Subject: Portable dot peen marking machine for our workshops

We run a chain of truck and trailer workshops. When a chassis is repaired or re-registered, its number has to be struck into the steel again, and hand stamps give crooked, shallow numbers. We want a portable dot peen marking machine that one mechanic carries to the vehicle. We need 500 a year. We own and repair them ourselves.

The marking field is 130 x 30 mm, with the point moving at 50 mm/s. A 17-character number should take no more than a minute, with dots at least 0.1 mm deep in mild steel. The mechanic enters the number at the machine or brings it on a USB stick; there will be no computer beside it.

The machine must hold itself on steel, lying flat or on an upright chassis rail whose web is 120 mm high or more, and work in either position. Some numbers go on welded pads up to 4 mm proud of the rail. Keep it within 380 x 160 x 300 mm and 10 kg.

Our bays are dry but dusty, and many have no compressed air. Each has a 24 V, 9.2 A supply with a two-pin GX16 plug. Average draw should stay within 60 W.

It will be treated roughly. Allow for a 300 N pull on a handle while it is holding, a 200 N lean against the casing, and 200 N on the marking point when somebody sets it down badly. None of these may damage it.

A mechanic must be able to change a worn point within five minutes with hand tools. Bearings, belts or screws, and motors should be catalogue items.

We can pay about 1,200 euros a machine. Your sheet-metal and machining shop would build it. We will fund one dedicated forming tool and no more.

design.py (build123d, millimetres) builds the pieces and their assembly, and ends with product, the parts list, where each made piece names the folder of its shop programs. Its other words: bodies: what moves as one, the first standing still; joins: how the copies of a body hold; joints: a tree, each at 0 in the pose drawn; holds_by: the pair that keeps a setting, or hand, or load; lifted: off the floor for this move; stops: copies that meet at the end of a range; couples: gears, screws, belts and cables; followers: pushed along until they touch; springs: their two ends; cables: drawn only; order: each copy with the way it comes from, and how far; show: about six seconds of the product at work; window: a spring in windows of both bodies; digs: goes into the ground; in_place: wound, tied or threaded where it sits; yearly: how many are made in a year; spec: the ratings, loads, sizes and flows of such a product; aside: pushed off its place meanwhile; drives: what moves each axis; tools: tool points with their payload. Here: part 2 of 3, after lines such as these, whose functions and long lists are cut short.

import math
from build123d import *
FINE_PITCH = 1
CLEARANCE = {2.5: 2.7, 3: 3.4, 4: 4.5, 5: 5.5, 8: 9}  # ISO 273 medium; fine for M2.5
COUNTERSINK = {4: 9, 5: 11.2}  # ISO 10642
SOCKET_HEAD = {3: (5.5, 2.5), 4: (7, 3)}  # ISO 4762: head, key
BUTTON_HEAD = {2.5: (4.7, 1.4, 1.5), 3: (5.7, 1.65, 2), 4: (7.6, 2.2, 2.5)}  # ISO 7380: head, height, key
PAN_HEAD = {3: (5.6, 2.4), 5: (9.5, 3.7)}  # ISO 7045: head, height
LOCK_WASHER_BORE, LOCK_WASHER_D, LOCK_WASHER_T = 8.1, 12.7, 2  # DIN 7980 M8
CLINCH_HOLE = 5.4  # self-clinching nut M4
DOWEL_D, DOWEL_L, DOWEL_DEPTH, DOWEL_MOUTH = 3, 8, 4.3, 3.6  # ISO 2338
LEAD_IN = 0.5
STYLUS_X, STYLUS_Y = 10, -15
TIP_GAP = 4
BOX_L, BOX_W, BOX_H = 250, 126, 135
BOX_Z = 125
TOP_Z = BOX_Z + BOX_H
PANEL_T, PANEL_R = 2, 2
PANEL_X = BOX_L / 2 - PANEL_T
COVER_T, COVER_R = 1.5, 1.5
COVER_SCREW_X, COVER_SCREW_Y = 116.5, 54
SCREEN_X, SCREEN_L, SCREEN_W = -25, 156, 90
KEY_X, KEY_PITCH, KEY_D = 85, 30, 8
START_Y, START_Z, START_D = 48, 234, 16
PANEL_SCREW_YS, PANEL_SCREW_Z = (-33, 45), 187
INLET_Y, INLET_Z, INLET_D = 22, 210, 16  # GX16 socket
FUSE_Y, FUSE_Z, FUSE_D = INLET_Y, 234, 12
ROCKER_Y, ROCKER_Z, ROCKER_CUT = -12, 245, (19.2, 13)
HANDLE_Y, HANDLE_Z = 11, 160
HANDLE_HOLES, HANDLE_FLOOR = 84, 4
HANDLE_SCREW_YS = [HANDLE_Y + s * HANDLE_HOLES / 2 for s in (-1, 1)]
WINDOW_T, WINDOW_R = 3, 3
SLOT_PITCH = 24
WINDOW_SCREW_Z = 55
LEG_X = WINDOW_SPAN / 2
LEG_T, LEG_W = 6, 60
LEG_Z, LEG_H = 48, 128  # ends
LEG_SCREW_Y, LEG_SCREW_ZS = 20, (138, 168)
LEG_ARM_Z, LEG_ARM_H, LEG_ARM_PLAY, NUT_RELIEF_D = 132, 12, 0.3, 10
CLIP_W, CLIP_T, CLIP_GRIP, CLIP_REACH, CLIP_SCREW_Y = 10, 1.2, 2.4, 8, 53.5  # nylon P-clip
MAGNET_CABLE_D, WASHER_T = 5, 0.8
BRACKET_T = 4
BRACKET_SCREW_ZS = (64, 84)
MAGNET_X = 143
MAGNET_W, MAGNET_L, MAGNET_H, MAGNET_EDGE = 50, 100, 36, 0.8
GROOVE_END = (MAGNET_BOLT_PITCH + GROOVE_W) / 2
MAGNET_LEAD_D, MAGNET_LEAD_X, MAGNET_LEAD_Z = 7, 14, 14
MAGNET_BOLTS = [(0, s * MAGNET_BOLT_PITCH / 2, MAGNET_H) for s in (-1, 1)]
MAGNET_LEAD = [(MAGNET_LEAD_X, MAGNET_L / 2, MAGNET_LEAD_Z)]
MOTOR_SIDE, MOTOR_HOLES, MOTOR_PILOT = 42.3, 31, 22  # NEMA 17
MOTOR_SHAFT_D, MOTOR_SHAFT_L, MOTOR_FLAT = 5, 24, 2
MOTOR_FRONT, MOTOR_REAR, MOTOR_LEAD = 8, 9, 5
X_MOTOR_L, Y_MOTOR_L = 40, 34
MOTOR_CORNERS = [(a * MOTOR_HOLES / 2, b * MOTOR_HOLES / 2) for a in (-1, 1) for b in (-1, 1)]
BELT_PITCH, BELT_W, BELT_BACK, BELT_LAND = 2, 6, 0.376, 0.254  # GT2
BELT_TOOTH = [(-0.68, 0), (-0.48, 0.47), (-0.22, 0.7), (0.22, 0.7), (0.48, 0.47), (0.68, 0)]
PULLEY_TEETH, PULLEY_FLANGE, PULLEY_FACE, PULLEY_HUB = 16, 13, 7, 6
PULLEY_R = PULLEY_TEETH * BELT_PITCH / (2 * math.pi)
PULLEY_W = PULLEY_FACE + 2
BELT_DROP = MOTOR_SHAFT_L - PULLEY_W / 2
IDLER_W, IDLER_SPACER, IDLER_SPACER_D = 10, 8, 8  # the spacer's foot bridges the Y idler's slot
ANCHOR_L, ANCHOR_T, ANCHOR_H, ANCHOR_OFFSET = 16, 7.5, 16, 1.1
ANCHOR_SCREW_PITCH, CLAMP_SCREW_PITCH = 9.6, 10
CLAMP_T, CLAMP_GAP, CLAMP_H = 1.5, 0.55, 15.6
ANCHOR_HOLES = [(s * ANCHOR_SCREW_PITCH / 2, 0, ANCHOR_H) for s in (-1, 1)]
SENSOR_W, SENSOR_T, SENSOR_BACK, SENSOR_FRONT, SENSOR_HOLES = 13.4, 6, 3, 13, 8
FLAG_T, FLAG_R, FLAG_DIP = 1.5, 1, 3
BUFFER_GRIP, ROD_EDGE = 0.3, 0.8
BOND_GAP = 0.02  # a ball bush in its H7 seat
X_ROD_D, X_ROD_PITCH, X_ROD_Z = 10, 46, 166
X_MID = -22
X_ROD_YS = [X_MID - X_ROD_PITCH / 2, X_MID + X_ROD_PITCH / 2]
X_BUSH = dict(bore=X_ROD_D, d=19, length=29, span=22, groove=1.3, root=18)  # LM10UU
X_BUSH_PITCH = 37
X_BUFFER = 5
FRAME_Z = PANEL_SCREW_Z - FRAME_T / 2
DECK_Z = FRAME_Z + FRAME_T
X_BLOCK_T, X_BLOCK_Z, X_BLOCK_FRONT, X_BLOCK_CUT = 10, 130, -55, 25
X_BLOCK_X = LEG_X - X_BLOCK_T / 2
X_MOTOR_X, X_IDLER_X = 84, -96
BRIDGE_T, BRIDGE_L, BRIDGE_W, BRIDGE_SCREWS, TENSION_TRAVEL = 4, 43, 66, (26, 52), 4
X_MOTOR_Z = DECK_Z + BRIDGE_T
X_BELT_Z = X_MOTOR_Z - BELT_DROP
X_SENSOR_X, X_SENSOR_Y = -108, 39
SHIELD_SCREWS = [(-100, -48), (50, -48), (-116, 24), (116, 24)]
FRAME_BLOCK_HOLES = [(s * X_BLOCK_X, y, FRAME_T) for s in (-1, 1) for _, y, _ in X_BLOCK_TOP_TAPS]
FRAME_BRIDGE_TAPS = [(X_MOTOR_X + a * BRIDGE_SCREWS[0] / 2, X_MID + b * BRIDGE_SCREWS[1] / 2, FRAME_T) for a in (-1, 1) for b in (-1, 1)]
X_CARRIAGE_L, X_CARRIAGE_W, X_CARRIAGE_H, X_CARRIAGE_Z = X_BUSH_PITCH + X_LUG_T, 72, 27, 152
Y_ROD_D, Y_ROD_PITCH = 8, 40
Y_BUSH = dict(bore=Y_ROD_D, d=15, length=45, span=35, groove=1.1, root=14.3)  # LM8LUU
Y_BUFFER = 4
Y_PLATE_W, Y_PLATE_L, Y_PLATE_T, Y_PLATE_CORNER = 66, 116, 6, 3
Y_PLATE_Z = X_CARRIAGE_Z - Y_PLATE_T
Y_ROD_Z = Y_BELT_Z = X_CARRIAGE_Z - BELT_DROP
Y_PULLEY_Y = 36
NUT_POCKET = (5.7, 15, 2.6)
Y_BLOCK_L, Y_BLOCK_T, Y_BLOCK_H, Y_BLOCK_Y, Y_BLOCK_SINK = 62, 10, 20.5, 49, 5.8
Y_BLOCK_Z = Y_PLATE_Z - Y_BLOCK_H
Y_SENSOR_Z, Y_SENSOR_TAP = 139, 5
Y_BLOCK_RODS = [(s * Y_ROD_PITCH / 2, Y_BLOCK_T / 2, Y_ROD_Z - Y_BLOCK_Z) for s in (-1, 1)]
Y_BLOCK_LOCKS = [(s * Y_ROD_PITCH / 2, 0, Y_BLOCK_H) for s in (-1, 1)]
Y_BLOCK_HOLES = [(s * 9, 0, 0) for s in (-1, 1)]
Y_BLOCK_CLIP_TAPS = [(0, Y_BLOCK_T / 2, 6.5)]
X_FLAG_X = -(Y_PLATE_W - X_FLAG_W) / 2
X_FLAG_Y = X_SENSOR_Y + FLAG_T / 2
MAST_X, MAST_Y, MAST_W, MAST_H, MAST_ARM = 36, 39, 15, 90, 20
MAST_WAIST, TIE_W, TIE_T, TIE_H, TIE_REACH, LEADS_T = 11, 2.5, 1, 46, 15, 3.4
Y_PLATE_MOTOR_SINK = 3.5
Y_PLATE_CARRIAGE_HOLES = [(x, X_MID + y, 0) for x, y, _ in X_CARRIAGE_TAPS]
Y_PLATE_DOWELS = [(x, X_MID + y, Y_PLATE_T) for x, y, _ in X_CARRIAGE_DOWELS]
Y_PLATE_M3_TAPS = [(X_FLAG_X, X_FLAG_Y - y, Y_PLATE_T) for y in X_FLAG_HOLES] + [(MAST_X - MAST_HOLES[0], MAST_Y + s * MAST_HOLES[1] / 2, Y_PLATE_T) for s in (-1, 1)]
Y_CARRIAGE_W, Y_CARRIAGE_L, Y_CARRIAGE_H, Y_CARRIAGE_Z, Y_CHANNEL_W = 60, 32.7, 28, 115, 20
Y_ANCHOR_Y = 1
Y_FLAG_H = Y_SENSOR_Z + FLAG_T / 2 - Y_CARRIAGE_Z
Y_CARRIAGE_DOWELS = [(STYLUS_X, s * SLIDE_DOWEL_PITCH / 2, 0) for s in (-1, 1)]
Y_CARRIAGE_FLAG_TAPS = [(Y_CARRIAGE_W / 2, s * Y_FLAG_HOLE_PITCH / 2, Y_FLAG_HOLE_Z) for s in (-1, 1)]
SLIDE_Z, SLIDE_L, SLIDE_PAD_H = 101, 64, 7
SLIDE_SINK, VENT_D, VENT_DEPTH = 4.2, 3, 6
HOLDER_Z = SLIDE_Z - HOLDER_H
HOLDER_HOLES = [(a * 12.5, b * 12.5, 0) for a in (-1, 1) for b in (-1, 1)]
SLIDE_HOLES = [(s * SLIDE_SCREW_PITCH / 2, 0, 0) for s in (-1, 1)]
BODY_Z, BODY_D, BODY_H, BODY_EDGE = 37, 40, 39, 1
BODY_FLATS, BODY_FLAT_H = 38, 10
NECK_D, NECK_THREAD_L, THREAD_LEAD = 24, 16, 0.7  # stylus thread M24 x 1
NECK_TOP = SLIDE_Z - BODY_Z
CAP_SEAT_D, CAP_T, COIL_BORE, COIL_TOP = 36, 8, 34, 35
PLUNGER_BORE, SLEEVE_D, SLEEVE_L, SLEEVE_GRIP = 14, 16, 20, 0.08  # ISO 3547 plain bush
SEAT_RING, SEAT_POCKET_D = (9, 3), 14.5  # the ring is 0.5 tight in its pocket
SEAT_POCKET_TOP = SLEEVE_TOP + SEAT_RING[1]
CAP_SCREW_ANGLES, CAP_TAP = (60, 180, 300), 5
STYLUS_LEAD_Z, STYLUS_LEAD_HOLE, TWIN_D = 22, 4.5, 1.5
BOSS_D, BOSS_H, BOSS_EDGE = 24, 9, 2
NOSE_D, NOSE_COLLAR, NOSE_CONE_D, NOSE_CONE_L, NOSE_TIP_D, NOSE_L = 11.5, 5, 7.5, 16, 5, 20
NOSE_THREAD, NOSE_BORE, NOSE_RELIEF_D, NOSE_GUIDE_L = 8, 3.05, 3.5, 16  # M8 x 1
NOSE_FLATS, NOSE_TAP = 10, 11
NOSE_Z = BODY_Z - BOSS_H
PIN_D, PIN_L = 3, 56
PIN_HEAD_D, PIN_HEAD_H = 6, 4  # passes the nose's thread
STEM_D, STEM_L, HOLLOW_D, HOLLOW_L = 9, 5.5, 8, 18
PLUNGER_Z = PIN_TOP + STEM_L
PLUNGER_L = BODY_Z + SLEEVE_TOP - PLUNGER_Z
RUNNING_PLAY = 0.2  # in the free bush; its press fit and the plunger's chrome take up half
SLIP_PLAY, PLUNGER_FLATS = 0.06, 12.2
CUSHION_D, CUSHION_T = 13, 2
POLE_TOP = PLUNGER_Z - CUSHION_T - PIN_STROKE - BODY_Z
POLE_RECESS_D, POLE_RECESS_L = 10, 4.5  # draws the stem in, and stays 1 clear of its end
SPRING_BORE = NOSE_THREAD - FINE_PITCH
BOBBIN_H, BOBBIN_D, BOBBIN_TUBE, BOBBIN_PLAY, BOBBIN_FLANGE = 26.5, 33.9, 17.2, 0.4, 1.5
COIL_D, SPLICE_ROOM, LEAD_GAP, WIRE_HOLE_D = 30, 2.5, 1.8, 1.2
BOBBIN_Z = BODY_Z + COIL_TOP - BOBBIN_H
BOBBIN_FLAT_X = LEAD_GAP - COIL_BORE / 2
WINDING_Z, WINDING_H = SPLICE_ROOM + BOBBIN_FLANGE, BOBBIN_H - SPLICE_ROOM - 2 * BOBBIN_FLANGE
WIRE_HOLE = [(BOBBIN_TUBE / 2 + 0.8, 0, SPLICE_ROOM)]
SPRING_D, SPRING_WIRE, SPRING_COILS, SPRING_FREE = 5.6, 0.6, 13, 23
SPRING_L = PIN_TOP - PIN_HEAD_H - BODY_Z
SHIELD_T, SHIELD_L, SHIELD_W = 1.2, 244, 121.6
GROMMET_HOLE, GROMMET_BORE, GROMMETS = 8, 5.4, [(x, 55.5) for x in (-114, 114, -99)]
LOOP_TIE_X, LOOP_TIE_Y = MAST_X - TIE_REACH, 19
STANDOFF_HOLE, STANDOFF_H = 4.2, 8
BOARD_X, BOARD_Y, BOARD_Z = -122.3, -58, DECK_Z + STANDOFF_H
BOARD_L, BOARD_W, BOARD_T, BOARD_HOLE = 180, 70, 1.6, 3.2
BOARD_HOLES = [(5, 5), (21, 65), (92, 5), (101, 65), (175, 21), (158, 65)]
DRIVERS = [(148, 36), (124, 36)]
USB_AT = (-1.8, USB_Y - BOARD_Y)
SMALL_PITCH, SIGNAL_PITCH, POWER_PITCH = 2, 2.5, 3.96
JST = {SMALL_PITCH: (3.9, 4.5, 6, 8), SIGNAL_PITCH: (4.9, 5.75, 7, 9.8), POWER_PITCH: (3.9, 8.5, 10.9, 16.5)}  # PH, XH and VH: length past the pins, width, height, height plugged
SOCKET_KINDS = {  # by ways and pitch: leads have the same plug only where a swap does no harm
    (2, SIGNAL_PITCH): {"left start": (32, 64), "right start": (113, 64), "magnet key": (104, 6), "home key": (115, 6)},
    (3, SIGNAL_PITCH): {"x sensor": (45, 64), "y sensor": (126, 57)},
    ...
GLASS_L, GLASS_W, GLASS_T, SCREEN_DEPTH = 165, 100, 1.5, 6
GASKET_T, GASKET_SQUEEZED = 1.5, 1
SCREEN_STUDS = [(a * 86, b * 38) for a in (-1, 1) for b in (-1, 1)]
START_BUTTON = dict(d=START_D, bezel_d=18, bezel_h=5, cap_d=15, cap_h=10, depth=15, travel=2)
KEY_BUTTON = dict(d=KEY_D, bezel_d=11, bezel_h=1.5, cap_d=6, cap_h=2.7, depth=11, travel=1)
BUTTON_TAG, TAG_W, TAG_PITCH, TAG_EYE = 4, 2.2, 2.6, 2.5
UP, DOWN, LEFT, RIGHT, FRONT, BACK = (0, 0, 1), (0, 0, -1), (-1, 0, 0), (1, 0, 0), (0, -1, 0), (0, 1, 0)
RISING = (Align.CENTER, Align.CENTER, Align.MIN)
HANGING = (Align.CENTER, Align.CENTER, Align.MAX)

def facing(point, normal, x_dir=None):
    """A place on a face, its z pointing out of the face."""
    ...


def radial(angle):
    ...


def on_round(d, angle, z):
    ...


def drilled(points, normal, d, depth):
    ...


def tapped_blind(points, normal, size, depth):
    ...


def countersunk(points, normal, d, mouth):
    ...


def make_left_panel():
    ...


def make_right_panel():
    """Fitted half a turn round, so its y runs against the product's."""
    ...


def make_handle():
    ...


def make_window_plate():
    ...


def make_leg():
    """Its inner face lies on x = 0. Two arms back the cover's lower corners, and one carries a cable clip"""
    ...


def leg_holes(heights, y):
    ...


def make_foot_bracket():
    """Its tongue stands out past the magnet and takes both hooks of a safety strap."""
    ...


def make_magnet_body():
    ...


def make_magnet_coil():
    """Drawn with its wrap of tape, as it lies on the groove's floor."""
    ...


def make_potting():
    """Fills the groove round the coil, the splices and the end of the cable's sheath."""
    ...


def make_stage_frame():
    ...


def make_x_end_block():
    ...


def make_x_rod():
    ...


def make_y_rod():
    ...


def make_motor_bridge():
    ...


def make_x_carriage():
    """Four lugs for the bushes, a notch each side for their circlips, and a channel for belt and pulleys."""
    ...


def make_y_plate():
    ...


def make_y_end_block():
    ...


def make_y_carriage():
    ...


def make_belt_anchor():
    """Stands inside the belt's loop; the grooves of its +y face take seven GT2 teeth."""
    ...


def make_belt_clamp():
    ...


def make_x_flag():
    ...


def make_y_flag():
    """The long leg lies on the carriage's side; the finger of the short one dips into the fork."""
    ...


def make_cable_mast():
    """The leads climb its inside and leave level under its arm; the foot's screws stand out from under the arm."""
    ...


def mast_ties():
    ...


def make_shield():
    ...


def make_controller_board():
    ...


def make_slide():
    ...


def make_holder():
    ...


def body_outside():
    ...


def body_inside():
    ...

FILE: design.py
def make_stylus_body():
    with BuildPart() as body:
        with BuildSketch(Plane.XZ):
            Polygon(*body_outside(), (VENT_D / 2, NECK_TOP), (VENT_D / 2, SEAT_POCKET_TOP), *body_inside()[::-1], align=None)
        revolve()
        with Locations((0, 0, BODY_H)), GridLocations(0, BODY_FLATS + BODY_D, 1, 2):
            Box(BODY_D, BODY_D, BODY_FLAT_H, align=HANGING, mode=Mode.SUBTRACT)  # spanner flats
        for angle in CAP_SCREW_ANGLES:
            drilled([on_round(BODY_D, angle, CAP_T / 2)], radial(angle), CLEARANCE[2.5], BODY_D - CAP_SEAT_D)
        drilled([on_round(BODY_D, 180, STYLUS_LEAD_Z)], LEFT, STYLUS_LEAD_HOLE, BODY_D - COIL_BORE)
    return body.part


def cap_outside():
    boss, seat, pole = BOSS_D / 2, (CAP_SEAT_D - SLIP_PLAY) / 2, PLUNGER_BORE / 2
    return [(boss - BOSS_EDGE, -BOSS_H), (boss, BOSS_EDGE - BOSS_H), (boss, 0), (seat - 0.3, 0), (seat, 0.3),
            (seat, CAP_T - LEAD_IN), (seat - LEAD_IN, CAP_T), (pole, CAP_T), (pole, POLE_TOP - LEAD_IN), (pole - LEAD_IN, POLE_TOP)]


def make_pole_cap():
    with BuildPart() as cap:
        with BuildSketch(Plane.XZ):
            Polygon(*cap_outside(), (SPRING_BORE / 2, POLE_TOP), (SPRING_BORE / 2, -BOSS_H), align=None)
        revolve()
        drilled([(0, 0, POLE_TOP)], UP, POLE_RECESS_D, POLE_RECESS_L)
        drilled([(0, 0, -BOSS_H)], DOWN, NOSE_THREAD, NOSE_TAP)
        for angle in CAP_SCREW_ANGLES:
            tapped_blind([on_round(CAP_SEAT_D, angle, CAP_T / 2)], radial(angle), 2.5, CAP_TAP)
    return cap.part


def nose_outside():
    tip, stud = NOSE_TIP_D / 2, NOSE_THREAD / 2
    return [(tip - 0.3, -NOSE_L), (tip, 0.3 - NOSE_L), (tip, -NOSE_CONE_L - 1), (NOSE_CONE_D / 2, -NOSE_CONE_L), (NOSE_D / 2, -NOSE_COLLAR),
            (NOSE_D / 2, 0), (stud, 0), (stud, BOSS_H - THREAD_LEAD), (stud - THREAD_LEAD, BOSS_H)]


def make_nose():
    with BuildPart() as nose:
        with BuildSketch(Plane.XZ):
            Polygon(*nose_outside(), (0, BOSS_H), (0, -NOSE_L), align=None)
            with Locations((NOSE_THREAD / 2 - THREAD_LEAD, 0)):
                Rectangle(1, 2 * FINE_PITCH, align=(Align.MIN, Align.MIN), mode=Mode.SUBTRACT)  # thread relief
        revolve()
        with GridLocations(0, NOSE_FLATS + NOSE_D, 1, 2):
            Box(NOSE_D, NOSE_D, NOSE_L, align=HANGING, mode=Mode.SUBTRACT)  # spanner flats
        drilled([(0, 0, -NOSE_L)], DOWN, NOSE_BORE, NOSE_GUIDE_L)
        drilled([(0, 0, BOSS_H)], UP, NOSE_RELIEF_D, BOSS_H + NOSE_L - NOSE_GUIDE_L)
    return nose.part


def plunger_outside():
    r, stem = (PLUNGER_BORE - RUNNING_PLAY) / 2, STEM_D / 2
    return [(stem - LEAD_IN, -STEM_L), (stem, LEAD_IN - STEM_L), (stem, 0), (r - LEAD_IN, 0), (r, LEAD_IN), (r, PLUNGER_L - LEAD_IN), (r - LEAD_IN, PLUNGER_L)]


def make_plunger():
    with BuildPart() as plunger:
        with BuildSketch(Plane.XZ):
            Polygon(*plunger_outside(), (0, PLUNGER_L), (0, -STEM_L), align=None)
        revolve()
        with GridLocations(0, PLUNGER_FLATS + PLUNGER_BORE, 1, 2):
            Box(PLUNGER_BORE, PLUNGER_BORE, PLUNGER_L, align=RISING, mode=Mode.SUBTRACT)  # the air ahead of it passes here
        drilled([(0, 0, PLUNGER_L)], UP, HOLLOW_D, HOLLOW_L)
    return plunger.part


def make_plunger_sleeve():
    """Guides the plunger and keeps it 1 mm off the body's iron."""
    with BuildPart() as sleeve:
        Cylinder((SLEEVE_D + SLEEVE_GRIP) / 2, SLEEVE_L, align=RISING)
        chamfer(sleeve.edges().sort_by(Axis.Z)[-1], 0.3)
        Hole(PLUNGER_BORE / 2)
    return sleeve.part


def make_bobbin():
    """The winding starts through the small hole and is spliced under the lower flange; the leads pass the flat."""
    with BuildPart() as bobbin:
        Cylinder(BOBBIN_TUBE / 2, BOBBIN_H, align=RISING)
        with Locations((0, 0, SPLICE_ROOM), (0, 0, BOBBIN_H - BOBBIN_FLANGE)):
            Cylinder(BOBBIN_D / 2, BOBBIN_FLANGE, align=RISING)
        split(bisect_by=Plane.YZ.offset(BOBBIN_FLAT_X))
        drilled([(0, 0, 0)], DOWN, PLUNGER_BORE + BOBBIN_PLAY, BOBBIN_H)
        countersunk([(0, 0, 0)], DOWN, PLUNGER_BORE + BOBBIN_PLAY, PLUNGER_BORE + BOBBIN_PLAY + 2 * LEAD_IN)
        drilled(WIRE_HOLE, DOWN, WIRE_HOLE_D, BOBBIN_FLANGE)
    return bobbin.part


def make_stylus_potting():
    """Holds coil, splices and leads in the body, and leads the coil's heat into it."""
    with BuildPart() as potting:
        Cylinder(COIL_BORE / 2, BOBBIN_H, align=RISING)
        split(bisect_by=Plane.YZ.offset(BOBBIN_FLAT_X), keep=Keep.BOTTOM)
        add(make_ring(BOBBIN_TUBE, COIL_BORE, SPLICE_ROOM))
        with Locations((0, 0, WINDING_Z)):
            add(make_ring(COIL_D, COIL_BORE, WINDING_H))
        drilled([on_round(BODY_D, 180, BODY_Z + STYLUS_LEAD_Z - BOBBIN_Z)], LEFT, 2 * TWIN_D, BODY_D - COIL_D)
    return potting.part


def make_return_spring():
    return make_ring(SPRING_D - 2 * SPRING_WIRE, SPRING_D, SPRING_L)


def make_pin():
    """The spring holds its head against the plunger; both drop out when the nose is unscrewed."""
    with BuildPart() as pin:
        Cylinder(PIN_D / 2, PIN_L, align=RISING)
        with Locations((0, 0, PIN_L)):
            Cylinder(PIN_HEAD_D / 2, PIN_HEAD_H, align=HANGING)
        chamfer(pin.edges().sort_by(Axis.Z)[0], PIN_D / 2 - 0.15)  # 90 degree point
        chamfer(pin.edges().sort_by(Axis.Z)[-1], 0.3)
    return pin.part


def make_lead_bush(hole, wall, lead):
    with BuildPart() as bush:
        Cylinder(hole / 2 + 0.1, wall, align=HANGING)
        Cylinder(hole / 2 + 0.5, 0.6, align=RISING)
        Hole(lead / 2 + 0.05)
    return bush.part


def make_o_ring(bore, cord):
    with BuildPart() as ring:
        Torus((bore + cord) / 2, cord / 2)
    return ring.part


# ================================================================ bought drive parts
def motor_section():
    with BuildSketch() as section:
        Rectangle(MOTOR_SIDE, MOTOR_SIDE)
        chamfer(section.vertices(), 4.5)
    return section.sketch


def make_motor_caps(length):
    with BuildPart() as caps:
        extrude(motor_section(), -MOTOR_FRONT)
        extrude(Plane.XY.offset(-length) * motor_section(), MOTOR_REAR)
        Cylinder(MOTOR_PILOT / 2, 2, align=RISING)
        Hole(MOTOR_SHAFT_D / 2 + 0.05)
        drilled([(x, y, 0) for x, y in MOTOR_CORNERS], UP, 3, 4.5)
        drilled([(x, y, -length) for x, y in MOTOR_CORNERS], DOWN, 5.6, 1.2)
    return caps.part


def make_motor_stator(length):
    with BuildPart() as stator:
        extrude(Plane.XY.offset(-MOTOR_FRONT) * motor_section(), MOTOR_FRONT + MOTOR_REAR - length)
        Hole(MOTOR_PILOT / 2 + 0.15)
    return stator.part


def make_motor_rotor(length):
    with BuildPart() as rotor:
        with Locations((0, 0, MOTOR_SHAFT_L)):
            Cylinder(MOTOR_SHAFT_D / 2, MOTOR_SHAFT_L + length - 2, align=HANGING)
        chamfer(rotor.edges().sort_by(Axis.Z)[-1], 0.3)
        with Locations((0, 0, -MOTOR_FRONT - 0.2)):
            Cylinder(MOTOR_PILOT / 2, length - MOTOR_FRONT - MOTOR_REAR - 0.4, align=HANGING)
        with Locations((MOTOR_FLAT, 0, MOTOR_SHAFT_L)):
            Box(MOTOR_SHAFT_D, MOTOR_SHAFT_D, 15, align=(Align.MIN, Align.CENTER, Align.MAX), mode=Mode.SUBTRACT)
    return rotor.part


def toothed_wheel():
    """Sixteen GT2 teeth between two flanges, centred on the belt."""
    with BuildPart() as wheel:
        with BuildSketch():
            Circle(PULLEY_R - BELT_LAND)
            with PolarLocations(PULLEY_R - BELT_LAND, PULLEY_TEETH):
                SlotOverall(1.55, 1.4, mode=Mode.SUBTRACT)
        extrude(amount=PULLEY_FACE / 2, both=True)
        with Locations((0, 0, PULLEY_FACE / 2), (0, 0, -PULLEY_W / 2)):
            Cylinder(PULLEY_FLANGE / 2, 1, align=RISING)
    return wheel.part


PULLEY_SCREW_Z = -(PULLEY_W + PULLEY_HUB) / 2


def make_pulley():
    with BuildPart() as pulley:
        add(toothed_wheel())
        with Locations((0, 0, PULLEY_SCREW_Z)):
            Cylinder(PULLEY_FLANGE / 2, PULLEY_HUB)
        Hole(MOTOR_SHAFT_D / 2)
        for angle in (0, 90):
            drilled([on_round(PULLEY_FLANGE, angle, PULLEY_SCREW_Z)], radial(angle), 3, PULLEY_FLANGE / 2 - 1.6)
    return pulley.part


def make_idler_wheel():
    with BuildPart() as wheel:
        add(toothed_wheel())
        Hole(2.6)
        drilled([(0, 0, PULLEY_W / 2)], UP, 6, 2.5)
        drilled([(0, 0, -PULLEY_W / 2)], DOWN, 6, 2.5)
    return wheel.part


def make_idler_outer_rings():
    with BuildPart() as rings:  # two MR63ZZ, 3 x 6 x 2.5
        with Locations((0, 0, -PULLEY_W / 2), (0, 0, PULLEY_W / 2 - 2.5)):
            Cylinder(3, 2.5, align=RISING)
        Hole(2.2)
    return rings.part


def make_idler_inner_rings():
    with BuildPart() as rings:  # with the spacer between them
        Cylinder(2.17, IDLER_W)
        Cylinder(2.4, PULLEY_W - 5.1)
        Hole(1.52)
    return rings.part


def belt_point(centres, s, inward):
    """The point s along the pitch line from the top of the first pulley, and so far inside it."""
    r, wrap = PULLEY_R - inward, math.pi * PULLEY_R
    half, s = divmod(s % (2 * (centres + wrap)), centres + wrap)
    turn = max(s - centres, 0) / PULLEY_R
    x, y = min(s, centres) + r * math.sin(turn), r * math.cos(turn)
    return (centres - x, -y) if half else (x, y)


def make_belt(centres):
    teeth = 2 * centres // BELT_PITCH + PULLEY_TEETH
    with BuildPart() as belt:
        with BuildSketch():
            with Locations((centres / 2, 0)):
                SlotCenterToCenter(centres, 2 * (PULLEY_R + BELT_BACK))
            Polygon(*[belt_point(centres, -k * BELT_PITCH - u, BELT_LAND + depth) for k in range(teeth) for u, depth in BELT_TOOTH], align=None, mode=Mode.SUBTRACT)
        extrude(amount=BELT_W / 2, both=True)
    return belt.part


def make_ball_bush(bore, d, length, span, groove, root):
    with BuildPart() as bush:
        Cylinder((d - BOND_GAP) / 2, length)
        chamfer(bush.edges().filter_by(GeomType.CIRCLE), 0.4)
        with Locations((0, 0, (span - groove) / 2), (0, 0, (groove - span) / 2)):
            Cylinder(d, groove, mode=Mode.SUBTRACT)
            Cylinder(root / 2, groove)
        with Locations((0, 0, length / 2), (0, 0, -length / 2)):
            Cylinder(0.3 * d + 0.2 * bore, 1, mode=Mode.SUBTRACT)  # the wipers lie a little inside
        Hole(bore / 2 + 0.02)  # the balls bridge this gap and run on the h6 rod
    return bush.part


def make_circlip(root, t, width, lug):
    """DIN 471, its gap toward +x."""
    with BuildPart() as clip:
        with BuildSketch():
            with Locations((-0.2 * width, 0)):
                Circle(root / 2 + 0.8 * width)
            Rectangle(root, 3 * lug, align=(Align.MIN, Align.CENTER))
            Circle(root / 2 + lug, mode=Mode.INTERSECT)
            Circle(root / 2, mode=Mode.SUBTRACT)
            Rectangle(root, lug, align=(Align.MIN, Align.CENTER), mode=Mode.SUBTRACT)
            with Locations((root / 2 + 0.3 * lug, 0)), GridLocations(0, 2 * lug, 1, 2):
                Circle(0.85, mode=Mode.SUBTRACT)
        extrude(amount=t / 2, both=True)
    return clip.part


# ================================================================ bought electric parts
def make_fork_sensor():
    with BuildPart() as sensor:
        with BuildSketch():
            with Locations((SENSOR_FRONT, 0)):
                Rectangle(SENSOR_FRONT + SENSOR_BACK, SENSOR_W, align=(Align.MAX, Align.CENTER))
                Rectangle(6.5, 6, align=(Align.MAX, Align.CENTER), mode=Mode.SUBTRACT)
            with GridLocations(0, SENSOR_HOLES, 1, 2):
                Circle(1.6, mode=Mode.SUBTRACT)
        extrude(amount=SENSOR_T)
    return sensor.part


def make_screen_glass():
    with BuildPart() as glass:
        Box(GLASS_L, GLASS_W, GLASS_T, align=HANGING)
    return glass.part


SCREEN_PLUG = (-26, 6, -SCREEN_DEPTH - BOARD_T - 2.5)


def make_screen_module():
    with BuildPart() as module:
        with Locations((0, 0, -GLASS_T)):
            Box(GLASS_L, GLASS_W, SCREEN_DEPTH - GLASS_T, align=HANGING)
        with BuildSketch(Plane.XY.offset(-SCREEN_DEPTH)):
            RectangleRounded(GLASS_L + 15, GLASS_W - 14, 3)
            with Locations(*SCREEN_STUDS):
                Circle(CLEARANCE[3] / 2, mode=Mode.SUBTRACT)
        extrude(amount=-BOARD_T)
        with Locations((20, -15, -SCREEN_DEPTH - BOARD_T)):
            Box(16, 16, 1.5, align=HANGING)  # graphics chip
        with Locations(SCREEN_PLUG):
            Box(10, 13, 5, align=(Align.MAX, Align.CENTER, Align.CENTER))
    return module.part


def make_button_body(d, bezel_d, bezel_h, cap_d, cap_h, depth, travel):
    with BuildPart() as body:
        Cylinder(bezel_d / 2, bezel_h, align=RISING)
        chamfer(body.edges().sort_by(Axis.Z)[-1], 0.8)
        Cylinder(d / 2, depth, align=HANGING)
        drilled([(0, 0, bezel_h)], UP, cap_d + 0.1, 2.5 + travel)
        with Locations((0, 0, -depth)), GridLocations(TAG_PITCH, 0, 2, 1):
            Box(0.5, TAG_W, BUTTON_TAG, align=HANGING)
    return body.part


def make_button_cap(d, bezel_d, bezel_h, cap_d, cap_h, depth, travel):
    with BuildPart() as cap:
        with Locations((0, 0, cap_h)):
            Cylinder(cap_d / 2, cap_h - bezel_h + 2.5, align=HANGING)
        fillet(cap.edges().sort_by(Axis.Z)[-1], cap_d / 12)
    return cap.part


INLET_PINS, INLET_DEPTH = 7.6, 12


def make_inlet():
    """GX16, two pins; its flange lies behind the panel."""
    with BuildPart() as inlet:
        Cylinder(INLET_D / 2, 11.5, align=RISING)
        Cylinder(9.5, 2.5, align=HANGING)
        Cylinder(INLET_D / 2, 7.5, align=HANGING)
        drilled([(0, 0, 11.5)], UP, 13.2, 10.5)
        with Locations((0, 6.6, 1)):
            Box(2.2, 1.2, 11, align=RISING, mode=Mode.SUBTRACT)  # keyway
        with Locations((0, 0, -INLET_DEPTH)), GridLocations(INLET_PINS, 0, 2, 1):
            Cylinder(1, 21.5, align=RISING)
    return inlet.part


FUSE_TAGS, FUSE_DEPTH = 6, 26


def make_fuse_holder():
    with BuildPart() as holder:
        Cylinder(7.5, 2, align=RISING)
        Cylinder(5.5, 6, align=RISING)
        Cylinder(FUSE_D / 2, 10, align=HANGING)
        Cylinder(5, FUSE_DEPTH - 4, align=HANGING)
        with Locations((0, 0, 6)):
            Box(8, 1.2, 3, mode=Mode.SUBTRACT)
        with GridLocations(FUSE_TAGS, 0, 2, 1):
            Box(0.6, 3, FUSE_DEPTH, align=HANGING)
    return holder.part


ROCKER_TAGS, ROCKER_DEPTH, ROCKER_TILT = (0, 7), 20, 10


def make_switch_housing():
    end = ROCKER_CUT[0] / 2 - 0.2
    with BuildPart() as housing:
        with BuildSketch():
            RectangleRounded(21, 15, 1)
        extrude(amount=2)
        Box(ROCKER_CUT[0] - 0.3, ROCKER_CUT[1] - 0.3, 12.5, align=HANGING)
        with BuildSketch(Plane.XZ):  # snap wedges
            Polygon((end, 0.2 - PANEL_T), (end, -8), (end + 0.75, -1.4 - PANEL_T), align=None)
            mirror(about=Plane.YZ)
        extrude(amount=2.8, both=True)
        with Locations((0, 0, -4.6)):
            Box(16.9, 11.3, 7, align=RISING, mode=Mode.SUBTRACT)
        with Locations(facing((0, 0, 1), BACK)):
            Cylinder(0.65, 12.2, mode=Mode.SUBTRACT)
        with Locations(*[(x, 0, -ROCKER_DEPTH) for x in ROCKER_TAGS]):
            Box(0.8, 4.8, 8, align=RISING)
    return housing.part


def make_switch_rocker():
    with BuildPart() as rocker:
        with BuildSketch(Plane.XZ):
            Circle(8.3)
            Polygon((0, 1.3), (-8.3, 2.8), (-8.3, -2), (8.3, -2), (8.3, 2.8), align=None, mode=Mode.INTERSECT)
        extrude(amount=5.5, both=True)
        Cylinder(0.6, 12.1, rotation=(90, 0, 0))
    return rocker.part


def socket_size(ways, pitch):
    return ((ways - 1) * pitch + JST[pitch][0], *JST[pitch][1:])


def make_socket(ways, pitch):
    length, width, height, _ = socket_size(ways, pitch)
    with BuildPart() as socket:
        Box(length, width, height, align=RISING)
        with BuildSketch(Plane.XY.offset(2)):
            Rectangle(length - 1.6, width - 1.6)
            Rectangle(1.6, width, align=(Align.CENTER, Align.MIN))  # keyway
        extrude(amount=height, mode=Mode.SUBTRACT)
    return socket.part


def make_plug(ways, pitch):
    length, width, _, top = socket_size(ways, pitch)
    with BuildPart() as plug:
        with BuildSketch(Plane.XY.offset(2)):
            Rectangle(length - 1.56, width - 1.56)
            Rectangle(1.4, width / 2, align=(Align.CENTER, Align.MIN))  # key
        extrude(amount=top - 2)
        with Locations((0, 0, top)):
            Box(length, width - 1.6, 1, align=HANGING)
    return plug.part


def make_usb_socket():
    with BuildPart() as socket:
        Box(17, 13.2, 15.6, align=(Align.MIN, Align.CENTER, Align.MIN))
        with BuildSketch(Plane.YZ):  # flared lips
            with Locations((0, 3.8), (0, 12.3)):
                Rectangle(15.1, 4)
            with Locations((0, 7.9)):
                Rectangle(11, 17)
        extrude(amount=0.6)
        with BuildSketch(Plane.YZ), Locations((0, 3.8), (0, 12.3)):
            Rectangle(12.4, 5.1)  # USB A mouth
            with Locations((0, 1)):
                Rectangle(11.1, 1.8, mode=Mode.SUBTRACT)
        extrude(amount=9, mode=Mode.SUBTRACT)
    return socket.part


def make_driver_module():
    with BuildPart() as module:
        with GridLocations(12.7, 0, 2, 1):
            Box(2.5, 20.3, 8.5, align=RISING)
        with Locations((0, 0, 8.5)):
            Box(15.2, 20.3, BOARD_T, align=RISING)
            Box(9, 9, 8, align=RISING)  # heat sink
        with Locations((0, 0, 12.5)), GridLocations(2, 0, 4, 1):
            Box(1.1, 9, 4, align=RISING, mode=Mode.SUBTRACT)
    return module.part


def make_grommet():
    with BuildPart() as grommet:
        with Locations((0, 0, SHIELD_T)):
            Cylinder(GROMMET_HOLE / 2 + 1.4, 2, align=RISING)
        fillet(grommet.edges().sort_by(Axis.Z)[-1], 1.2)
        Cylinder(GROMMET_HOLE / 2, SHIELD_T, align=RISING)
        Cone(GROMMET_HOLE / 2 - 0.5, GROMMET_HOLE / 2 + 0.7, 2.5, align=HANGING)  # lip that snaps through the sheet
        Hole(GROMMET_BORE / 2)
    return grommet.part


def make_cable_clip(d):
    """Drawn shut, its screw at the origin and its cable along y."""
    with BuildPart() as clip:
        with BuildSketch(Plane.XZ), Locations((-CLIP_REACH - d / 2, 0)):
            Rectangle(CLIP_REACH + (d + CLIP_W) / 2, CLIP_GRIP, align=(Align.MIN, Align.MIN))
            with Locations((0, d / 2 + CLIP_T)):
                Circle(d / 2 + CLIP_T)
                Circle(d / 2, mode=Mode.SUBTRACT)
        extrude(amount=CLIP_W / 2, both=True)
        fillet(clip.edges().filter_by(Axis.Z).group_by(Axis.X)[-1], 0.4 * CLIP_W)
        Hole(CLEARANCE[4] / 2)
    return clip.part


def make_cable_tie(sheet):
    """Drawn shut round a strip of sheet and three leads side by side."""
    with BuildPart() as tie:
        with BuildSketch(), Locations(((sheet + LEADS_T) / 2, 0)):
            RectangleRounded(sheet + LEADS_T + 2 * TIE_T, MAST_WAIST + 2 * TIE_T, TIE_T)
            Rectangle(sheet + LEADS_T, MAST_WAIST, mode=Mode.SUBTRACT)
        extrude(amount=TIE_W / 2, both=True)
        with Locations((sheet + LEADS_T, 3.5, 0)):
            Box(3.6, 4.4, 4.4, align=(Align.MIN, Align.CENTER, Align.CENTER))
    return tie.part


# ================================================================ fasteners
def hexagon(across_flats, z=0):
    with BuildSketch(Plane.XY.offset(z)) as sketch:
        RegularPolygon(across_flats / 2, 6, major_radius=False)
    return sketch.sketch


def shank(d, length):
    with BuildPart() as rod:
        Cylinder(d / 2, length, align=HANGING)
        chamfer(rod.edges().sort_by(Axis.Z)[0], 0.1 * d)
    return rod.part


def make_socket_screw(d, length):
    head, key = SOCKET_HEAD[d]
    with BuildPart() as screw:
        Cylinder(head / 2, d, align=RISING)
        chamfer(screw.edges().sort_by(Axis.Z)[-1], 0.1 * d)
        add(shank(d, length))
        extrude(hexagon(key, d), -0.55 * d, mode=Mode.SUBTRACT)
    return screw.part


def domed_head(d, height, rim, crown):
    with BuildPart() as head:
        with BuildSketch(Plane.XZ):
            with BuildLine():
                Polyline((crown / 2, height), (0, height), (0, 0), (d / 2, 0), (d / 2, rim))
                RadiusArc((d / 2, rim), (crown / 2, height), -(d - crown))
            make_face()
        revolve()
    return head.part


def make_button_screw(d, length):
    head, height, key = BUTTON_HEAD[d]
    with BuildPart() as screw:
        add(domed_head(head, height, 0.15 * height, 0.45 * head))
        add(shank(d, length))
        extrude(hexagon(key, height), -0.7 * height, mode=Mode.SUBTRACT)
    return screw.part


def make_pan_screw(d, length):
    head, height = PAN_HEAD[d]
    with BuildPart() as screw:
        add(domed_head(head, height, 0.45 * height, 0.6 * head))
        add(shank(d, length))
        with BuildSketch(Plane.XZ, Plane.YZ), Locations((0, height)):  # cross recess
            Trapezoid(d, 0.6 * height, 55, rotation=180, align=(Align.CENTER, Align.MIN))
        extrude(amount=0.11 * d, both=True, mode=Mode.SUBTRACT)
    return screw.part


def make_countersunk_screw(d, length):
    with BuildPart() as screw:
        Cone(d / 2, COUNTERSINK[d] / 2, (COUNTERSINK[d] - d) / 2, align=HANGING)
        add(shank(d, length))
        extrude(hexagon(d / 2 + 0.5), -0.45 * d, mode=Mode.SUBTRACT)
    return screw.part


def make_set_screw(d, length):
    with BuildPart() as screw:
        add(shank(d, length))
        extrude(hexagon(d / 2), -0.4 * length, mode=Mode.SUBTRACT)
    return screw.part


def make_magnet_bolt():
    with BuildPart() as bolt:  # ISO 4017 M8 x 16
        Cylinder(7.6, 5.3, align=RISING)
        chamfer(bolt.edges().sort_by(Axis.Z)[-1], 1.2)
        extrude(hexagon(13), 5.3, mode=Mode.INTERSECT)
        add(shank(8, 16))
    return bolt.part


def make_lock_washer():
    with BuildPart() as washer:
        Cylinder(LOCK_WASHER_D / 2, LOCK_WASHER_T, align=RISING)
        Hole(LOCK_WASHER_BORE / 2)
        with Locations(Location((LOCK_WASHER_D / 2, 0, LOCK_WASHER_T / 2), (30, 0, 0))):
            Box(LOCK_WASHER_D / 2, 0.5, 4 * LOCK_WASHER_T, mode=Mode.SUBTRACT)  # slanting split
    return washer.part


def make_nut(d, across_flats, height):
    with BuildPart() as nut:
        extrude(hexagon(across_flats), height)
        Hole(d / 2)
    return nut.part


def make_clinch_nut():
    with BuildPart() as nut:
        Cylinder(7.9 / 2, 2, align=RISING)
        Cylinder(CLINCH_HOLE / 2, 0.9, align=HANGING)
        Hole(2)
    return nut.part


def make_weld_stud():
    with BuildPart() as stud:
        Cylinder(2.25, 1, align=RISING)
        Cylinder(1.5, 12, align=RISING)
    return stud.part


def make_dowel():
    with BuildPart() as dowel:
        Cylinder(DOWEL_D / 2, DOWEL_L, align=RISING)
        chamfer(dowel.edges().filter_by(GeomType.CIRCLE), 0.3)
    return dowel.part


def make_ring(bore, d, height):
    with BuildPart() as ring:
        Cylinder(d / 2, height, align=RISING)
        Hole(bore / 2)
    return ring.part


# ================================================================ places
SIDES = [Rot(0, 0, 180), Rot(0, 0, 0)]  # left, right
PANELS = [Pos(-BOX_L / 2, 0, BOX_Z), Pos(BOX_L / 2, 0, BOX_Z) * Rot(0, 0, 180)]
HANDLES = [facing((s * BOX_L / 2, HANDLE_Y, HANDLE_Z), (s, 0, 0), UP) for s in (-1, 1)]
LEGS = [side * Pos(LEG_X, 0, LEG_Z) for side in SIDES]
BRACKET_SEATS = [leg * facing(p, RIGHT) * Pos(0, 0, BRACKET_T) for leg in LEGS for p in leg_holes(BRACKET_SCREW_ZS, SLOT_PITCH / 2)]
MAGNETS = [Pos(s * MAGNET_X, 0, 0) for s in (-1, 1)]
X_BLOCKS = [Pos(s * X_BLOCK_X, 0, X_BLOCK_Z) for s in (-1, 1)]
Y_BLOCKS = [Pos(0, s * Y_BLOCK_Y, Y_BLOCK_Z) for s in (-1, 1)]
X_BUSHES = [facing((s * X_BUSH_PITCH / 2, y, X_ROD_Z), RIGHT, way) for s in (-1, 1) for y, way in zip(X_ROD_YS, (FRONT, BACK))]
Y_BUSHES = [facing((s * Y_ROD_PITCH / 2, STYLUS_Y, Y_ROD_Z), BACK, DOWN) for s in (-1, 1)]

MOTORS = [facing((X_MOTOR_X, X_MID, X_MOTOR_Z), DOWN, RIGHT), facing((0, Y_PULLEY_Y, X_CARRIAGE_Z), DOWN, RIGHT)]
PULLEYS = [motor * Pos(0, 0, BELT_DROP) for motor in MOTORS]
IDLERS = [Pos(X_IDLER_X, X_MID, X_BELT_Z), Pos(0, -Y_PULLEY_Y, Y_BELT_Z) * Rot(0, 0, 90)]
ANCHORS = [Pos(0, X_MID + ANCHOR_OFFSET, X_BELT_Z - ANCHOR_H / 2), Pos(ANCHOR_OFFSET, STYLUS_Y + Y_ANCHOR_Y, Y_BELT_Z - ANCHOR_H / 2) * Rot(0, 0, -90)]
CLAMPS = [anchor * facing((0, ANCHOR_T / 2 + CLAMP_GAP, ANCHOR_H / 2), BACK, RIGHT) for anchor in ANCHORS]
SENSORS = [facing((X_SENSOR_X, X_SENSOR_Y, FRAME_Z), DOWN, RIGHT), facing((Y_BLOCK_L / 2, Y_BLOCK_Y, Y_SENSOR_Z), RIGHT, FRONT)]
STARTS = [facing((s * BOX_L / 2, START_Y, START_Z), (s, 0, 0), (0, 0, -s)) for s in (-1, 1)]
KEYS = [Pos(KEY_X, k * KEY_PITCH, TOP_Z) * Rot(0, 0, 90) for k in (1, 0, -1)]  # magnet, home, stop
CABLE_CLIPS = [facing((s * LEG_X, CLIP_SCREW_Y, LEG_ARM_Z), (-s, 0, 0), BACK) for s in (-1, 1)]
LEAD_CLIP = Y_BLOCKS[1] * facing(Y_BLOCK_CLIP_TAPS[0], BACK, DOWN)
FRAME = Pos(0, 0, FRAME_Z)
Y_PLATE = Pos(0, 0, Y_PLATE_Z)
Y_CARRIAGE = Pos(0, STYLUS_Y, Y_CARRIAGE_Z)
MAST = Pos(MAST_X, MAST_Y, X_CARRIAGE_Z) * Rot(0, 0, 180)
STYLUS = Pos(STYLUS_X, STYLUS_Y, 0)
BOARD_TOP = Pos(BOARD_X, BOARD_Y, BOARD_Z + BOARD_T)
SCREEN = Pos(SCREEN_X, 0, TOP_Z - COVER_T - GASKET_SQUEEZED)
INLET = facing((PANEL_X, INLET_Y, INLET_Z), RIGHT, UP)
FUSE = facing((BOX_L / 2, FUSE_Y, FUSE_Z), RIGHT, UP)
SWITCH = facing((BOX_L / 2, ROCKER_Y, ROCKER_Z), RIGHT, BACK)


def socket_places(ways, pitch):
    return [BOARD_TOP * Pos(*p) for p in SOCKET_KINDS[ways, pitch].values()]


if __name__ == "__main__":
    handle, leg, bracket, magnet, magnet_coil, potting = make_handle(), make_leg(), make_foot_bracket(), make_magnet_body(), make_magnet_coil(), make_potting()
    x_block, y_block, x_rod, y_rod = make_x_end_block(), make_y_end_block(), make_x_rod(), make_y_rod()
    x_bush, y_bush = make_ball_bush(**X_BUSH), make_ball_bush(**Y_BUSH)
    x_clip, y_clip = make_circlip(X_BUSH["root"], 1.2, 2.5, 3.9), make_circlip(Y_BUSH["root"], 1, 2.2, 3.6)
    x_buffer, y_buffer = make_ring(X_ROD_D - BUFFER_GRIP, X_BUSH["d"] - 1, X_BUFFER), make_ring(Y_ROD_D - BUFFER_GRIP, Y_BUSH["d"] - 1, Y_BUFFER)
    pulley, idler, idler_outer, idler_inner = make_pulley(), make_idler_wheel(), make_idler_outer_rings(), make_idler_inner_rings()
    anchor, clamp, sensor, grommet, driver = make_belt_anchor(), make_belt_clamp(), make_fork_sensor(), make_grommet(), make_driver_module()
    start_body, start_cap, start_nut = make_button_body(**START_BUTTON), make_button_cap(**START_BUTTON), make_nut(START_D, 18, 3)
    key_body, key_cap, key_nut = make_button_body(**KEY_BUTTON), make_button_cap(**KEY_BUTTON), make_nut(KEY_D, 10, 2)
    clinch_nut, dowel, stud, bolt, nut_m3 = make_clinch_nut(), make_dowel(), make_weld_stud(), make_magnet_bolt(), make_nut(3, 5.5, 2.4)
    washer_m3, standoff, screen_spacer = make_ring(3.2, 7, 0.5), make_ring(3, STANDOFF_HOLE, STANDOFF_H), make_ring(3.2, 6, SCREEN_DEPTH)
    lock_washer, magnet_grommet = make_lock_washer(), make_lead_bush(MAGNET_LEAD_D, MAGNET_L / 2 - GROOVE_END, MAGNET_CABLE_D)
    cap_m3x6, cap_m3x8, cap_m3x20, cap_m3x25 = (make_socket_screw(3, length) for length in (6, 8, 20, 25))
    cap_m4x8, cap_m4x10, cap_m4x12, cap_m4x16, cap_m4x20 = (make_socket_screw(4, length) for length in (8, 10, 12, 16, 20))
    button_m3x8, button_m3x10, button_m4x6, button_m2_5x6 = make_button_screw(3, 8), make_button_screw(3, 10), make_button_screw(4, 6), make_button_screw(2.5, 6)
    pan_m3x6, pan_m5x10 = make_pan_screw(3, 6), make_pan_screw(5, 10)
    sunk_m4x16, sunk_m5x16 = make_countersunk_screw(4, 16), make_countersunk_screw(5, 16)
    grub_m3x4, grub_m4x6, washer_m4 = make_set_screw(3, 4), make_set_screw(4, 6), make_ring(4.3, 9, WASHER_T)

    assembly = Compound(children=[
        FRAME * make_stage_frame(),  # Stage frame-1
        *[place * x_block for place in X_BLOCKS],  # X end block
        *[FRAME * Pos(p) * sunk_m4x16 for p in FRAME_BLOCK_HOLES],  # Frame screw
        *[facing((0, y, X_ROD_Z), RIGHT) * x_rod for y in X_ROD_YS],  # X rod
        *[Pos(s * X_BLOCK_X, y, X_ROD_Z + X_ROD_D / 2 + 6) * grub_m4x6 for s in (-1, 1) for y in X_ROD_YS],  # Rod set screw
        *[facing((s * (LEG_X - X_BLOCK_T), y, X_ROD_Z), (-s, 0, 0)) * x_buffer for s in (-1, 1) for y in X_ROD_YS],  # X buffer
        Pos(X_MOTOR_X, X_MID, DECK_Z) * make_motor_bridge(),  # Motor bridge-1
        *[Pos(x, y, X_MOTOR_Z) * washer_m4 for x, y, _ in FRAME_BRIDGE_TAPS],  # Bridge washer
        *[Pos(x, y, X_MOTOR_Z + WASHER_T) * cap_m4x12 for x, y, _ in FRAME_BRIDGE_TAPS],  # Bridge screw
        MOTORS[0] * make_motor_caps(X_MOTOR_L),  # X motor caps-1
        MOTORS[0] * make_motor_stator(X_MOTOR_L),  # X motor stator-1
        MOTORS[0] * make_motor_rotor(X_MOTOR_L),  # X motor rotor-1
        *[MOTORS[0] * Pos(x, y, BRIDGE_T) * cap_m3x8 for x, y in MOTOR_CORNERS],  # X motor screw
        *[place * pulley for place in PULLEYS],  # Pulley
        *[place * facing(on_round(2 * (r + 4), angle, PULLEY_SCREW_Z), radial(angle)) * grub_m3x4 for place in PULLEYS for angle, r in ((0, MOTOR_FLAT), (90, MOTOR_SHAFT_D / 2))],  # Pulley set screw
        *[place * idler for place in IDLERS],  # Idler wheel
        *[place * idler_outer for place in IDLERS],  # Idler outer rings
        *[place * idler_inner for place in IDLERS],  # Idler inner rings
        *[place * Pos(0, 0, IDLER_W / 2) * washer_m3 for place in IDLERS],  # Idler washer
        IDLERS[0] * facing((0, 0, -IDLER_W / 2), DOWN) * make_button_screw(3, 16),  # X idler screw-1
        IDLERS[0] * make_belt(X_MOTOR_X - X_IDLER_X),  # X belt-1
        *[place * anchor for place in ANCHORS],  # Belt anchor
        *[place * Pos(p) * cap_m3x25 for place in ANCHORS for p in ANCHOR_HOLES],  # Anchor screw
        *[place * clamp for place in CLAMPS],  # Belt clamp
        *[place * Pos(0, s * CLAMP_SCREW_PITCH / 2, CLAMP_T) * button_m3x8 for place in CLAMPS for s in (-1, 1)],  # Clamp screw
        *[place * sensor for place in SENSORS],  # Home sensor
        *[place * Pos(0, s * SENSOR_HOLES / 2, SENSOR_T) * button_m3x10 for place in SENSORS for s in (-1, 1)],  # Sensor screw

        Pos(0, X_MID, X_CARRIAGE_Z) * make_x_carriage(),  # X carriage-1
        *[place * x_bush for place in X_BUSHES],  # X bush
        *[place * Pos(0, 0, s * (X_BUSH["span"] - X_BUSH["groove"]) / 2) * x_clip for place in X_BUSHES for s in (-1, 1)],  # X circlip
        Y_PLATE * make_y_plate(),  # Y plate-1
        *[Pos(x, y, X_CARRIAGE_Z - DOWEL_L / 2) * dowel for x, y, _ in Y_PLATE_DOWELS],  # Dowel
        *[Y_PLATE * facing(p, DOWN) * sunk_m4x16 for p in Y_PLATE_CARRIAGE_HOLES],  # Carriage screw
        MOTORS[1] * make_motor_caps(Y_MOTOR_L),  # Y motor caps-1
        MOTORS[1] * make_motor_stator(Y_MOTOR_L),  # Y motor stator-1
        MOTORS[1] * make_motor_rotor(Y_MOTOR_L),  # Y motor rotor-1
        *[MOTORS[1] * Pos(x, y, Y_PLATE_T - Y_PLATE_MOTOR_SINK) * cap_m3x6 for x, y in MOTOR_CORNERS],  # Y motor screw
        Pos(0, -Y_PULLEY_Y, Y_PLATE_Z - IDLER_SPACER) * make_ring(3.2, IDLER_SPACER_D, IDLER_SPACER),  # Idler spacer-1
        IDLERS[1] * facing((0, 0, -IDLER_W / 2), DOWN) * make_button_screw(3, 25),  # Y idler screw-1
        facing((0, -Y_PULLEY_Y, X_CARRIAGE_Z - NUT_POCKET[2]), UP, BACK) * nut_m3,  # Idler nut-1
        IDLERS[1] * make_belt(2 * Y_PULLEY_Y),  # Y belt-1
        *[place * y_block for place in Y_BLOCKS],  # Y end block
        *[place * facing((x, y, Y_BLOCK_SINK), DOWN) * cap_m4x20 for place in Y_BLOCKS for x, y, _ in Y_BLOCK_HOLES],  # Y block screw
        *[facing((s * Y_ROD_PITCH / 2, 0, Y_ROD_Z), BACK) * y_rod for s in (-1, 1)],  # Y rod
        *[Pos(x, s * Y_BLOCK_Y, Y_ROD_Z + Y_ROD_D / 2 + 6) * grub_m4x6 for s in (-1, 1) for x, _, _ in Y_BLOCK_LOCKS],  # Rod set screw
        *[facing((x, s * (Y_BLOCK_Y - Y_BLOCK_T / 2), Y_ROD_Z), (0, -s, 0)) * y_buffer for s in (-1, 1) for x, _, _ in Y_BLOCK_RODS],  # Y buffer
        facing((X_FLAG_X, X_FLAG_Y, X_CARRIAGE_Z), UP, FRONT) * make_x_flag(),  # X flag-1
        MAST * make_cable_mast(),  # Cable mast-1
        *[MAST * place * make_cable_tie(FLAG_T) for place in mast_ties()],  # Mast tie
        *[Pos(x, y, X_CARRIAGE_Z + FLAG_T) * pan_m3x6 for x, y, _ in Y_PLATE_M3_TAPS],  # Flag screw

        Y_CARRIAGE * make_y_carriage(),  # Y carriage-1
        *[place * y_bush for place in Y_BUSHES],  # Y bush
        *[place * Pos(0, 0, s * (Y_BUSH["span"] - Y_BUSH["groove"]) / 2) * y_clip for place in Y_BUSHES for s in (-1, 1)],  # Y circlip
        Y_CARRIAGE * facing((Y_CARRIAGE_W / 2, 0, Y_FLAG_H), RIGHT, DOWN) * make_y_flag(),  # Y flag-1
        *[Y_CARRIAGE * facing(p, RIGHT) * Pos(0, 0, FLAG_T) * pan_m3x6 for p in Y_CARRIAGE_FLAG_TAPS],  # Flag screw
        STYLUS * Pos(0, 0, SLIDE_Z) * make_slide(),  # Slide-1
        *[Y_CARRIAGE * Pos(x, y, -DOWEL_L / 2) * dowel for x, y, _ in Y_CARRIAGE_DOWELS],  # Dowel
        *[STYLUS * facing((x, y, SLIDE_Z + SLIDE_SINK), DOWN) * cap_m4x16 for x, y, _ in SLIDE_HOLES],  # Slide screw
        STYLUS * Pos(0, 0, HOLDER_Z) * make_holder(),  # Holder-1
        *[STYLUS * facing((x, y, HOLDER_Z), DOWN) * cap_m3x20 for x, y, _ in HOLDER_HOLES],  # Holder screw
        STYLUS * Pos(0, 0, BODY_Z) * make_stylus_body(),  # Stylus body-1
        STYLUS * facing(on_round(BODY_D, 180, BODY_Z + STYLUS_LEAD_Z), LEFT) * make_lead_bush(STYLUS_LEAD_HOLE, (BODY_D - COIL_BORE) / 2, 2 * TWIN_D),  # Lead grommet-1
        STYLUS * Pos(0, 0, BODY_Z + SEAT_POCKET_TOP - SEAT_RING[1] / 2) * make_o_ring(*SEAT_RING),  # Seat ring-1
        STYLUS * Pos(0, 0, BODY_Z + COIL_TOP) * make_plunger_sleeve(),  # Plunger sleeve-1
        STYLUS * Pos(0, 0, BOBBIN_Z) * make_bobbin(),  # Bobbin-1
        STYLUS * Pos(0, 0, BOBBIN_Z + WINDING_Z) * make_ring(BOBBIN_TUBE, COIL_D, WINDING_H),  # Stylus coil-1
        STYLUS * Pos(0, 0, BOBBIN_Z) * make_stylus_potting(),  # Stylus potting-1
        STYLUS * Pos(0, 0, BODY_Z) * make_pole_cap(),  # Pole cap-1
        *[STYLUS * facing(on_round(BODY_D, angle, BODY_Z + CAP_T / 2), radial(angle)) * button_m2_5x6 for angle in CAP_SCREW_ANGLES],  # Cap screw
        STYLUS * Pos(0, 0, NOSE_Z) * make_nose(),  # Nose-1
        STYLUS * Pos(0, 0, BODY_Z) * make_return_spring(),  # Return spring-1
        STYLUS * Pos(0, 0, PLUNGER_Z) * make_plunger(),  # Plunger-1
        STYLUS * Pos(0, 0, PLUNGER_Z - CUSHION_T) * make_ring(STEM_D - BUFFER_GRIP, CUSHION_D, CUSHION_T),  # Plunger buffer-1
        STYLUS * Pos(0, 0, TIP_GAP) * make_pin(),  # Pin-1

        *[place * leg for place in LEGS],  # Leg
        *[place * facing(p, RIGHT) * sunk_m5x16 for place in LEGS for p in leg_holes(LEG_SCREW_ZS, LEG_SCREW_Y)],  # Leg screw
        Location() * make_window_plate(),  # Window plate-1
        *[side * facing((LEG_X - WINDOW_T, s * SLOT_PITCH / 2, WINDOW_SCREW_Z), LEFT) * cap_m4x8 for side in SIDES for s in (-1, 1)],  # Window screw
        *[side * Pos(LEG_X + LEG_T, 0, MAGNET_H) * bracket for side in SIDES],  # Foot bracket
        *[place * washer_m4 for place in BRACKET_SEATS],  # Bracket washer
        *[place * Pos(0, 0, WASHER_T) * cap_m4x10 for place in BRACKET_SEATS],  # Bracket screw
        *[place * make_cable_clip(MAGNET_CABLE_D) for place in CABLE_CLIPS],  # Cable clip
        LEAD_CLIP * make_cable_clip(2 * TWIN_D),  # Lead clip-1
        *[place * Pos(0, 0, CLIP_GRIP) * make_button_screw(4, 8) for place in [*CABLE_CLIPS, LEAD_CLIP]],  # Clip screw
        *[place * magnet for place in MAGNETS],  # Magnet body
        *[place * magnet_coil for place in MAGNETS],  # Magnet coil
        *[place * potting for place in MAGNETS],  # Potting
        *[place * facing(MAGNET_LEAD[0], BACK) * magnet_grommet for place in MAGNETS],  # Magnet grommet
        *[place * Pos(x, y, z + BRACKET_T) * lock_washer for place in MAGNETS for x, y, z in MAGNET_BOLTS],  # Magnet washer
        *[place * Pos(x, y, z + BRACKET_T + LOCK_WASHER_T) * bolt for place in MAGNETS for x, y, z in MAGNET_BOLTS],  # Magnet bolt

        Pos(0, 0, DECK_Z) * make_shield(),  # Shield-1
        *[Pos(x, y, DECK_Z + SHIELD_T) * pan_m3x6 for x, y in SHIELD_SCREWS],  # Shield screw
        *[Pos(x, y, DECK_Z) * grommet for x, y in GROMMETS],  # Grommet
        facing((LOOP_TIE_X, LOOP_TIE_Y, DECK_Z), LEFT, UP) * make_cable_tie(SHIELD_T),  # Shield tie-1
        *[Pos(BOARD_X + x, BOARD_Y + y, DECK_Z) * standoff for x, y in BOARD_HOLES],  # Standoff
        Pos(BOARD_X, BOARD_Y, BOARD_Z) * make_controller_board(),  # Controller board-1
        *[BOARD_TOP * Pos(*p) * pan_m3x6 for p in BOARD_HOLES],  # Board screw
        *[BOARD_TOP * Pos(*p) * driver for p in DRIVERS],  # Stepper driver
        BOARD_TOP * Pos(*USB_AT) * make_usb_socket(),  # USB socket-1
        *[place * make_socket(2, SIGNAL_PITCH) for place in socket_places(2, SIGNAL_PITCH)],  # Socket 2 way
        *[place * make_socket(3, SIGNAL_PITCH) for place in socket_places(3, SIGNAL_PITCH)],  # Socket 3 way
        *[place * make_socket(4, SIGNAL_PITCH) for place in socket_places(4, SIGNAL_PITCH)],  # Socket 4 way
        *[place * make_socket(2, POWER_PITCH) for place in socket_places(2, POWER_PITCH)],  # Power socket
        *[place * make_socket(3, POWER_PITCH) for place in socket_places(3, POWER_PITCH)],  # Power socket 3 way
        *[place * make_socket(4, POWER_PITCH) for place in socket_places(4, POWER_PITCH)],  # Power socket 4 way
        *[place * make_socket(2, SMALL_PITCH) for place in socket_places(2, SMALL_PITCH)],  # Small socket 2 way
        *[place * make_socket(4, SMALL_PITCH) for place in socket_places(4, SMALL_PITCH)],  # Small socket 4 way
        *[place * make_plug(2, SIGNAL_PITCH) for place in socket_places(2, SIGNAL_PITCH)],  # Plug 2 way
        *[place * make_plug(3, SIGNAL_PITCH) for place in socket_places(3, SIGNAL_PITCH)],  # Plug 3 way
        *[place * make_plug(4, SIGNAL_PITCH) for place in socket_places(4, SIGNAL_PITCH)],  # Plug 4 way
        *[place * make_plug(2, POWER_PITCH) for place in socket_places(2, POWER_PITCH)],  # Power plug
        *[place * make_plug(3, POWER_PITCH) for place in socket_places(3, POWER_PITCH)],  # Power plug 3 way
        *[place * make_plug(4, POWER_PITCH) for place in socket_places(4, POWER_PITCH)],  # Power plug 4 way
        *[place * make_plug(2, SMALL_PITCH) for place in socket_places(2, SMALL_PITCH)],  # Small plug 2 way
        *[place * make_plug(4, SMALL_PITCH) for place in socket_places(4, SMALL_PITCH)],  # Small plug 4 way

        PANELS[0] * make_left_panel(),  # Left panel-1
        PANELS[1] * make_right_panel(),  # Right panel-1
        *[facing((s * BOX_L / 2, y, PANEL_SCREW_Z), (s, 0, 0)) * pan_m5x10 for s in (-1, 1) for y in PANEL_SCREW_YS],  # Panel screw
        *[side * facing((COVER_SCREW_X, s * COVER_SCREW_Y, TOP_Z - COVER_T - PANEL_T), DOWN) * clinch_nut for side in SIDES for s in (-1, 1)],  # Cover nut
        *[facing((s * PANEL_X, y, HANDLE_Z), (-s, 0, 0)) * clinch_nut for s in (-1, 1) for y in HANDLE_SCREW_YS],  # Handle nut
        *[place * handle for place in HANDLES],  # Handle
        *[place * Pos(0, s * HANDLE_HOLES / 2, HANDLE_FLOOR) * cap_m4x8 for place in HANDLES for s in (-1, 1)],  # Handle screw
        *[place * start_body for place in STARTS],  # Start button
        *[place * start_cap for place in STARTS],  # Start cap
        *[place * Pos(0, 0, -PANEL_T - 3) * start_nut for place in STARTS],  # Start nut
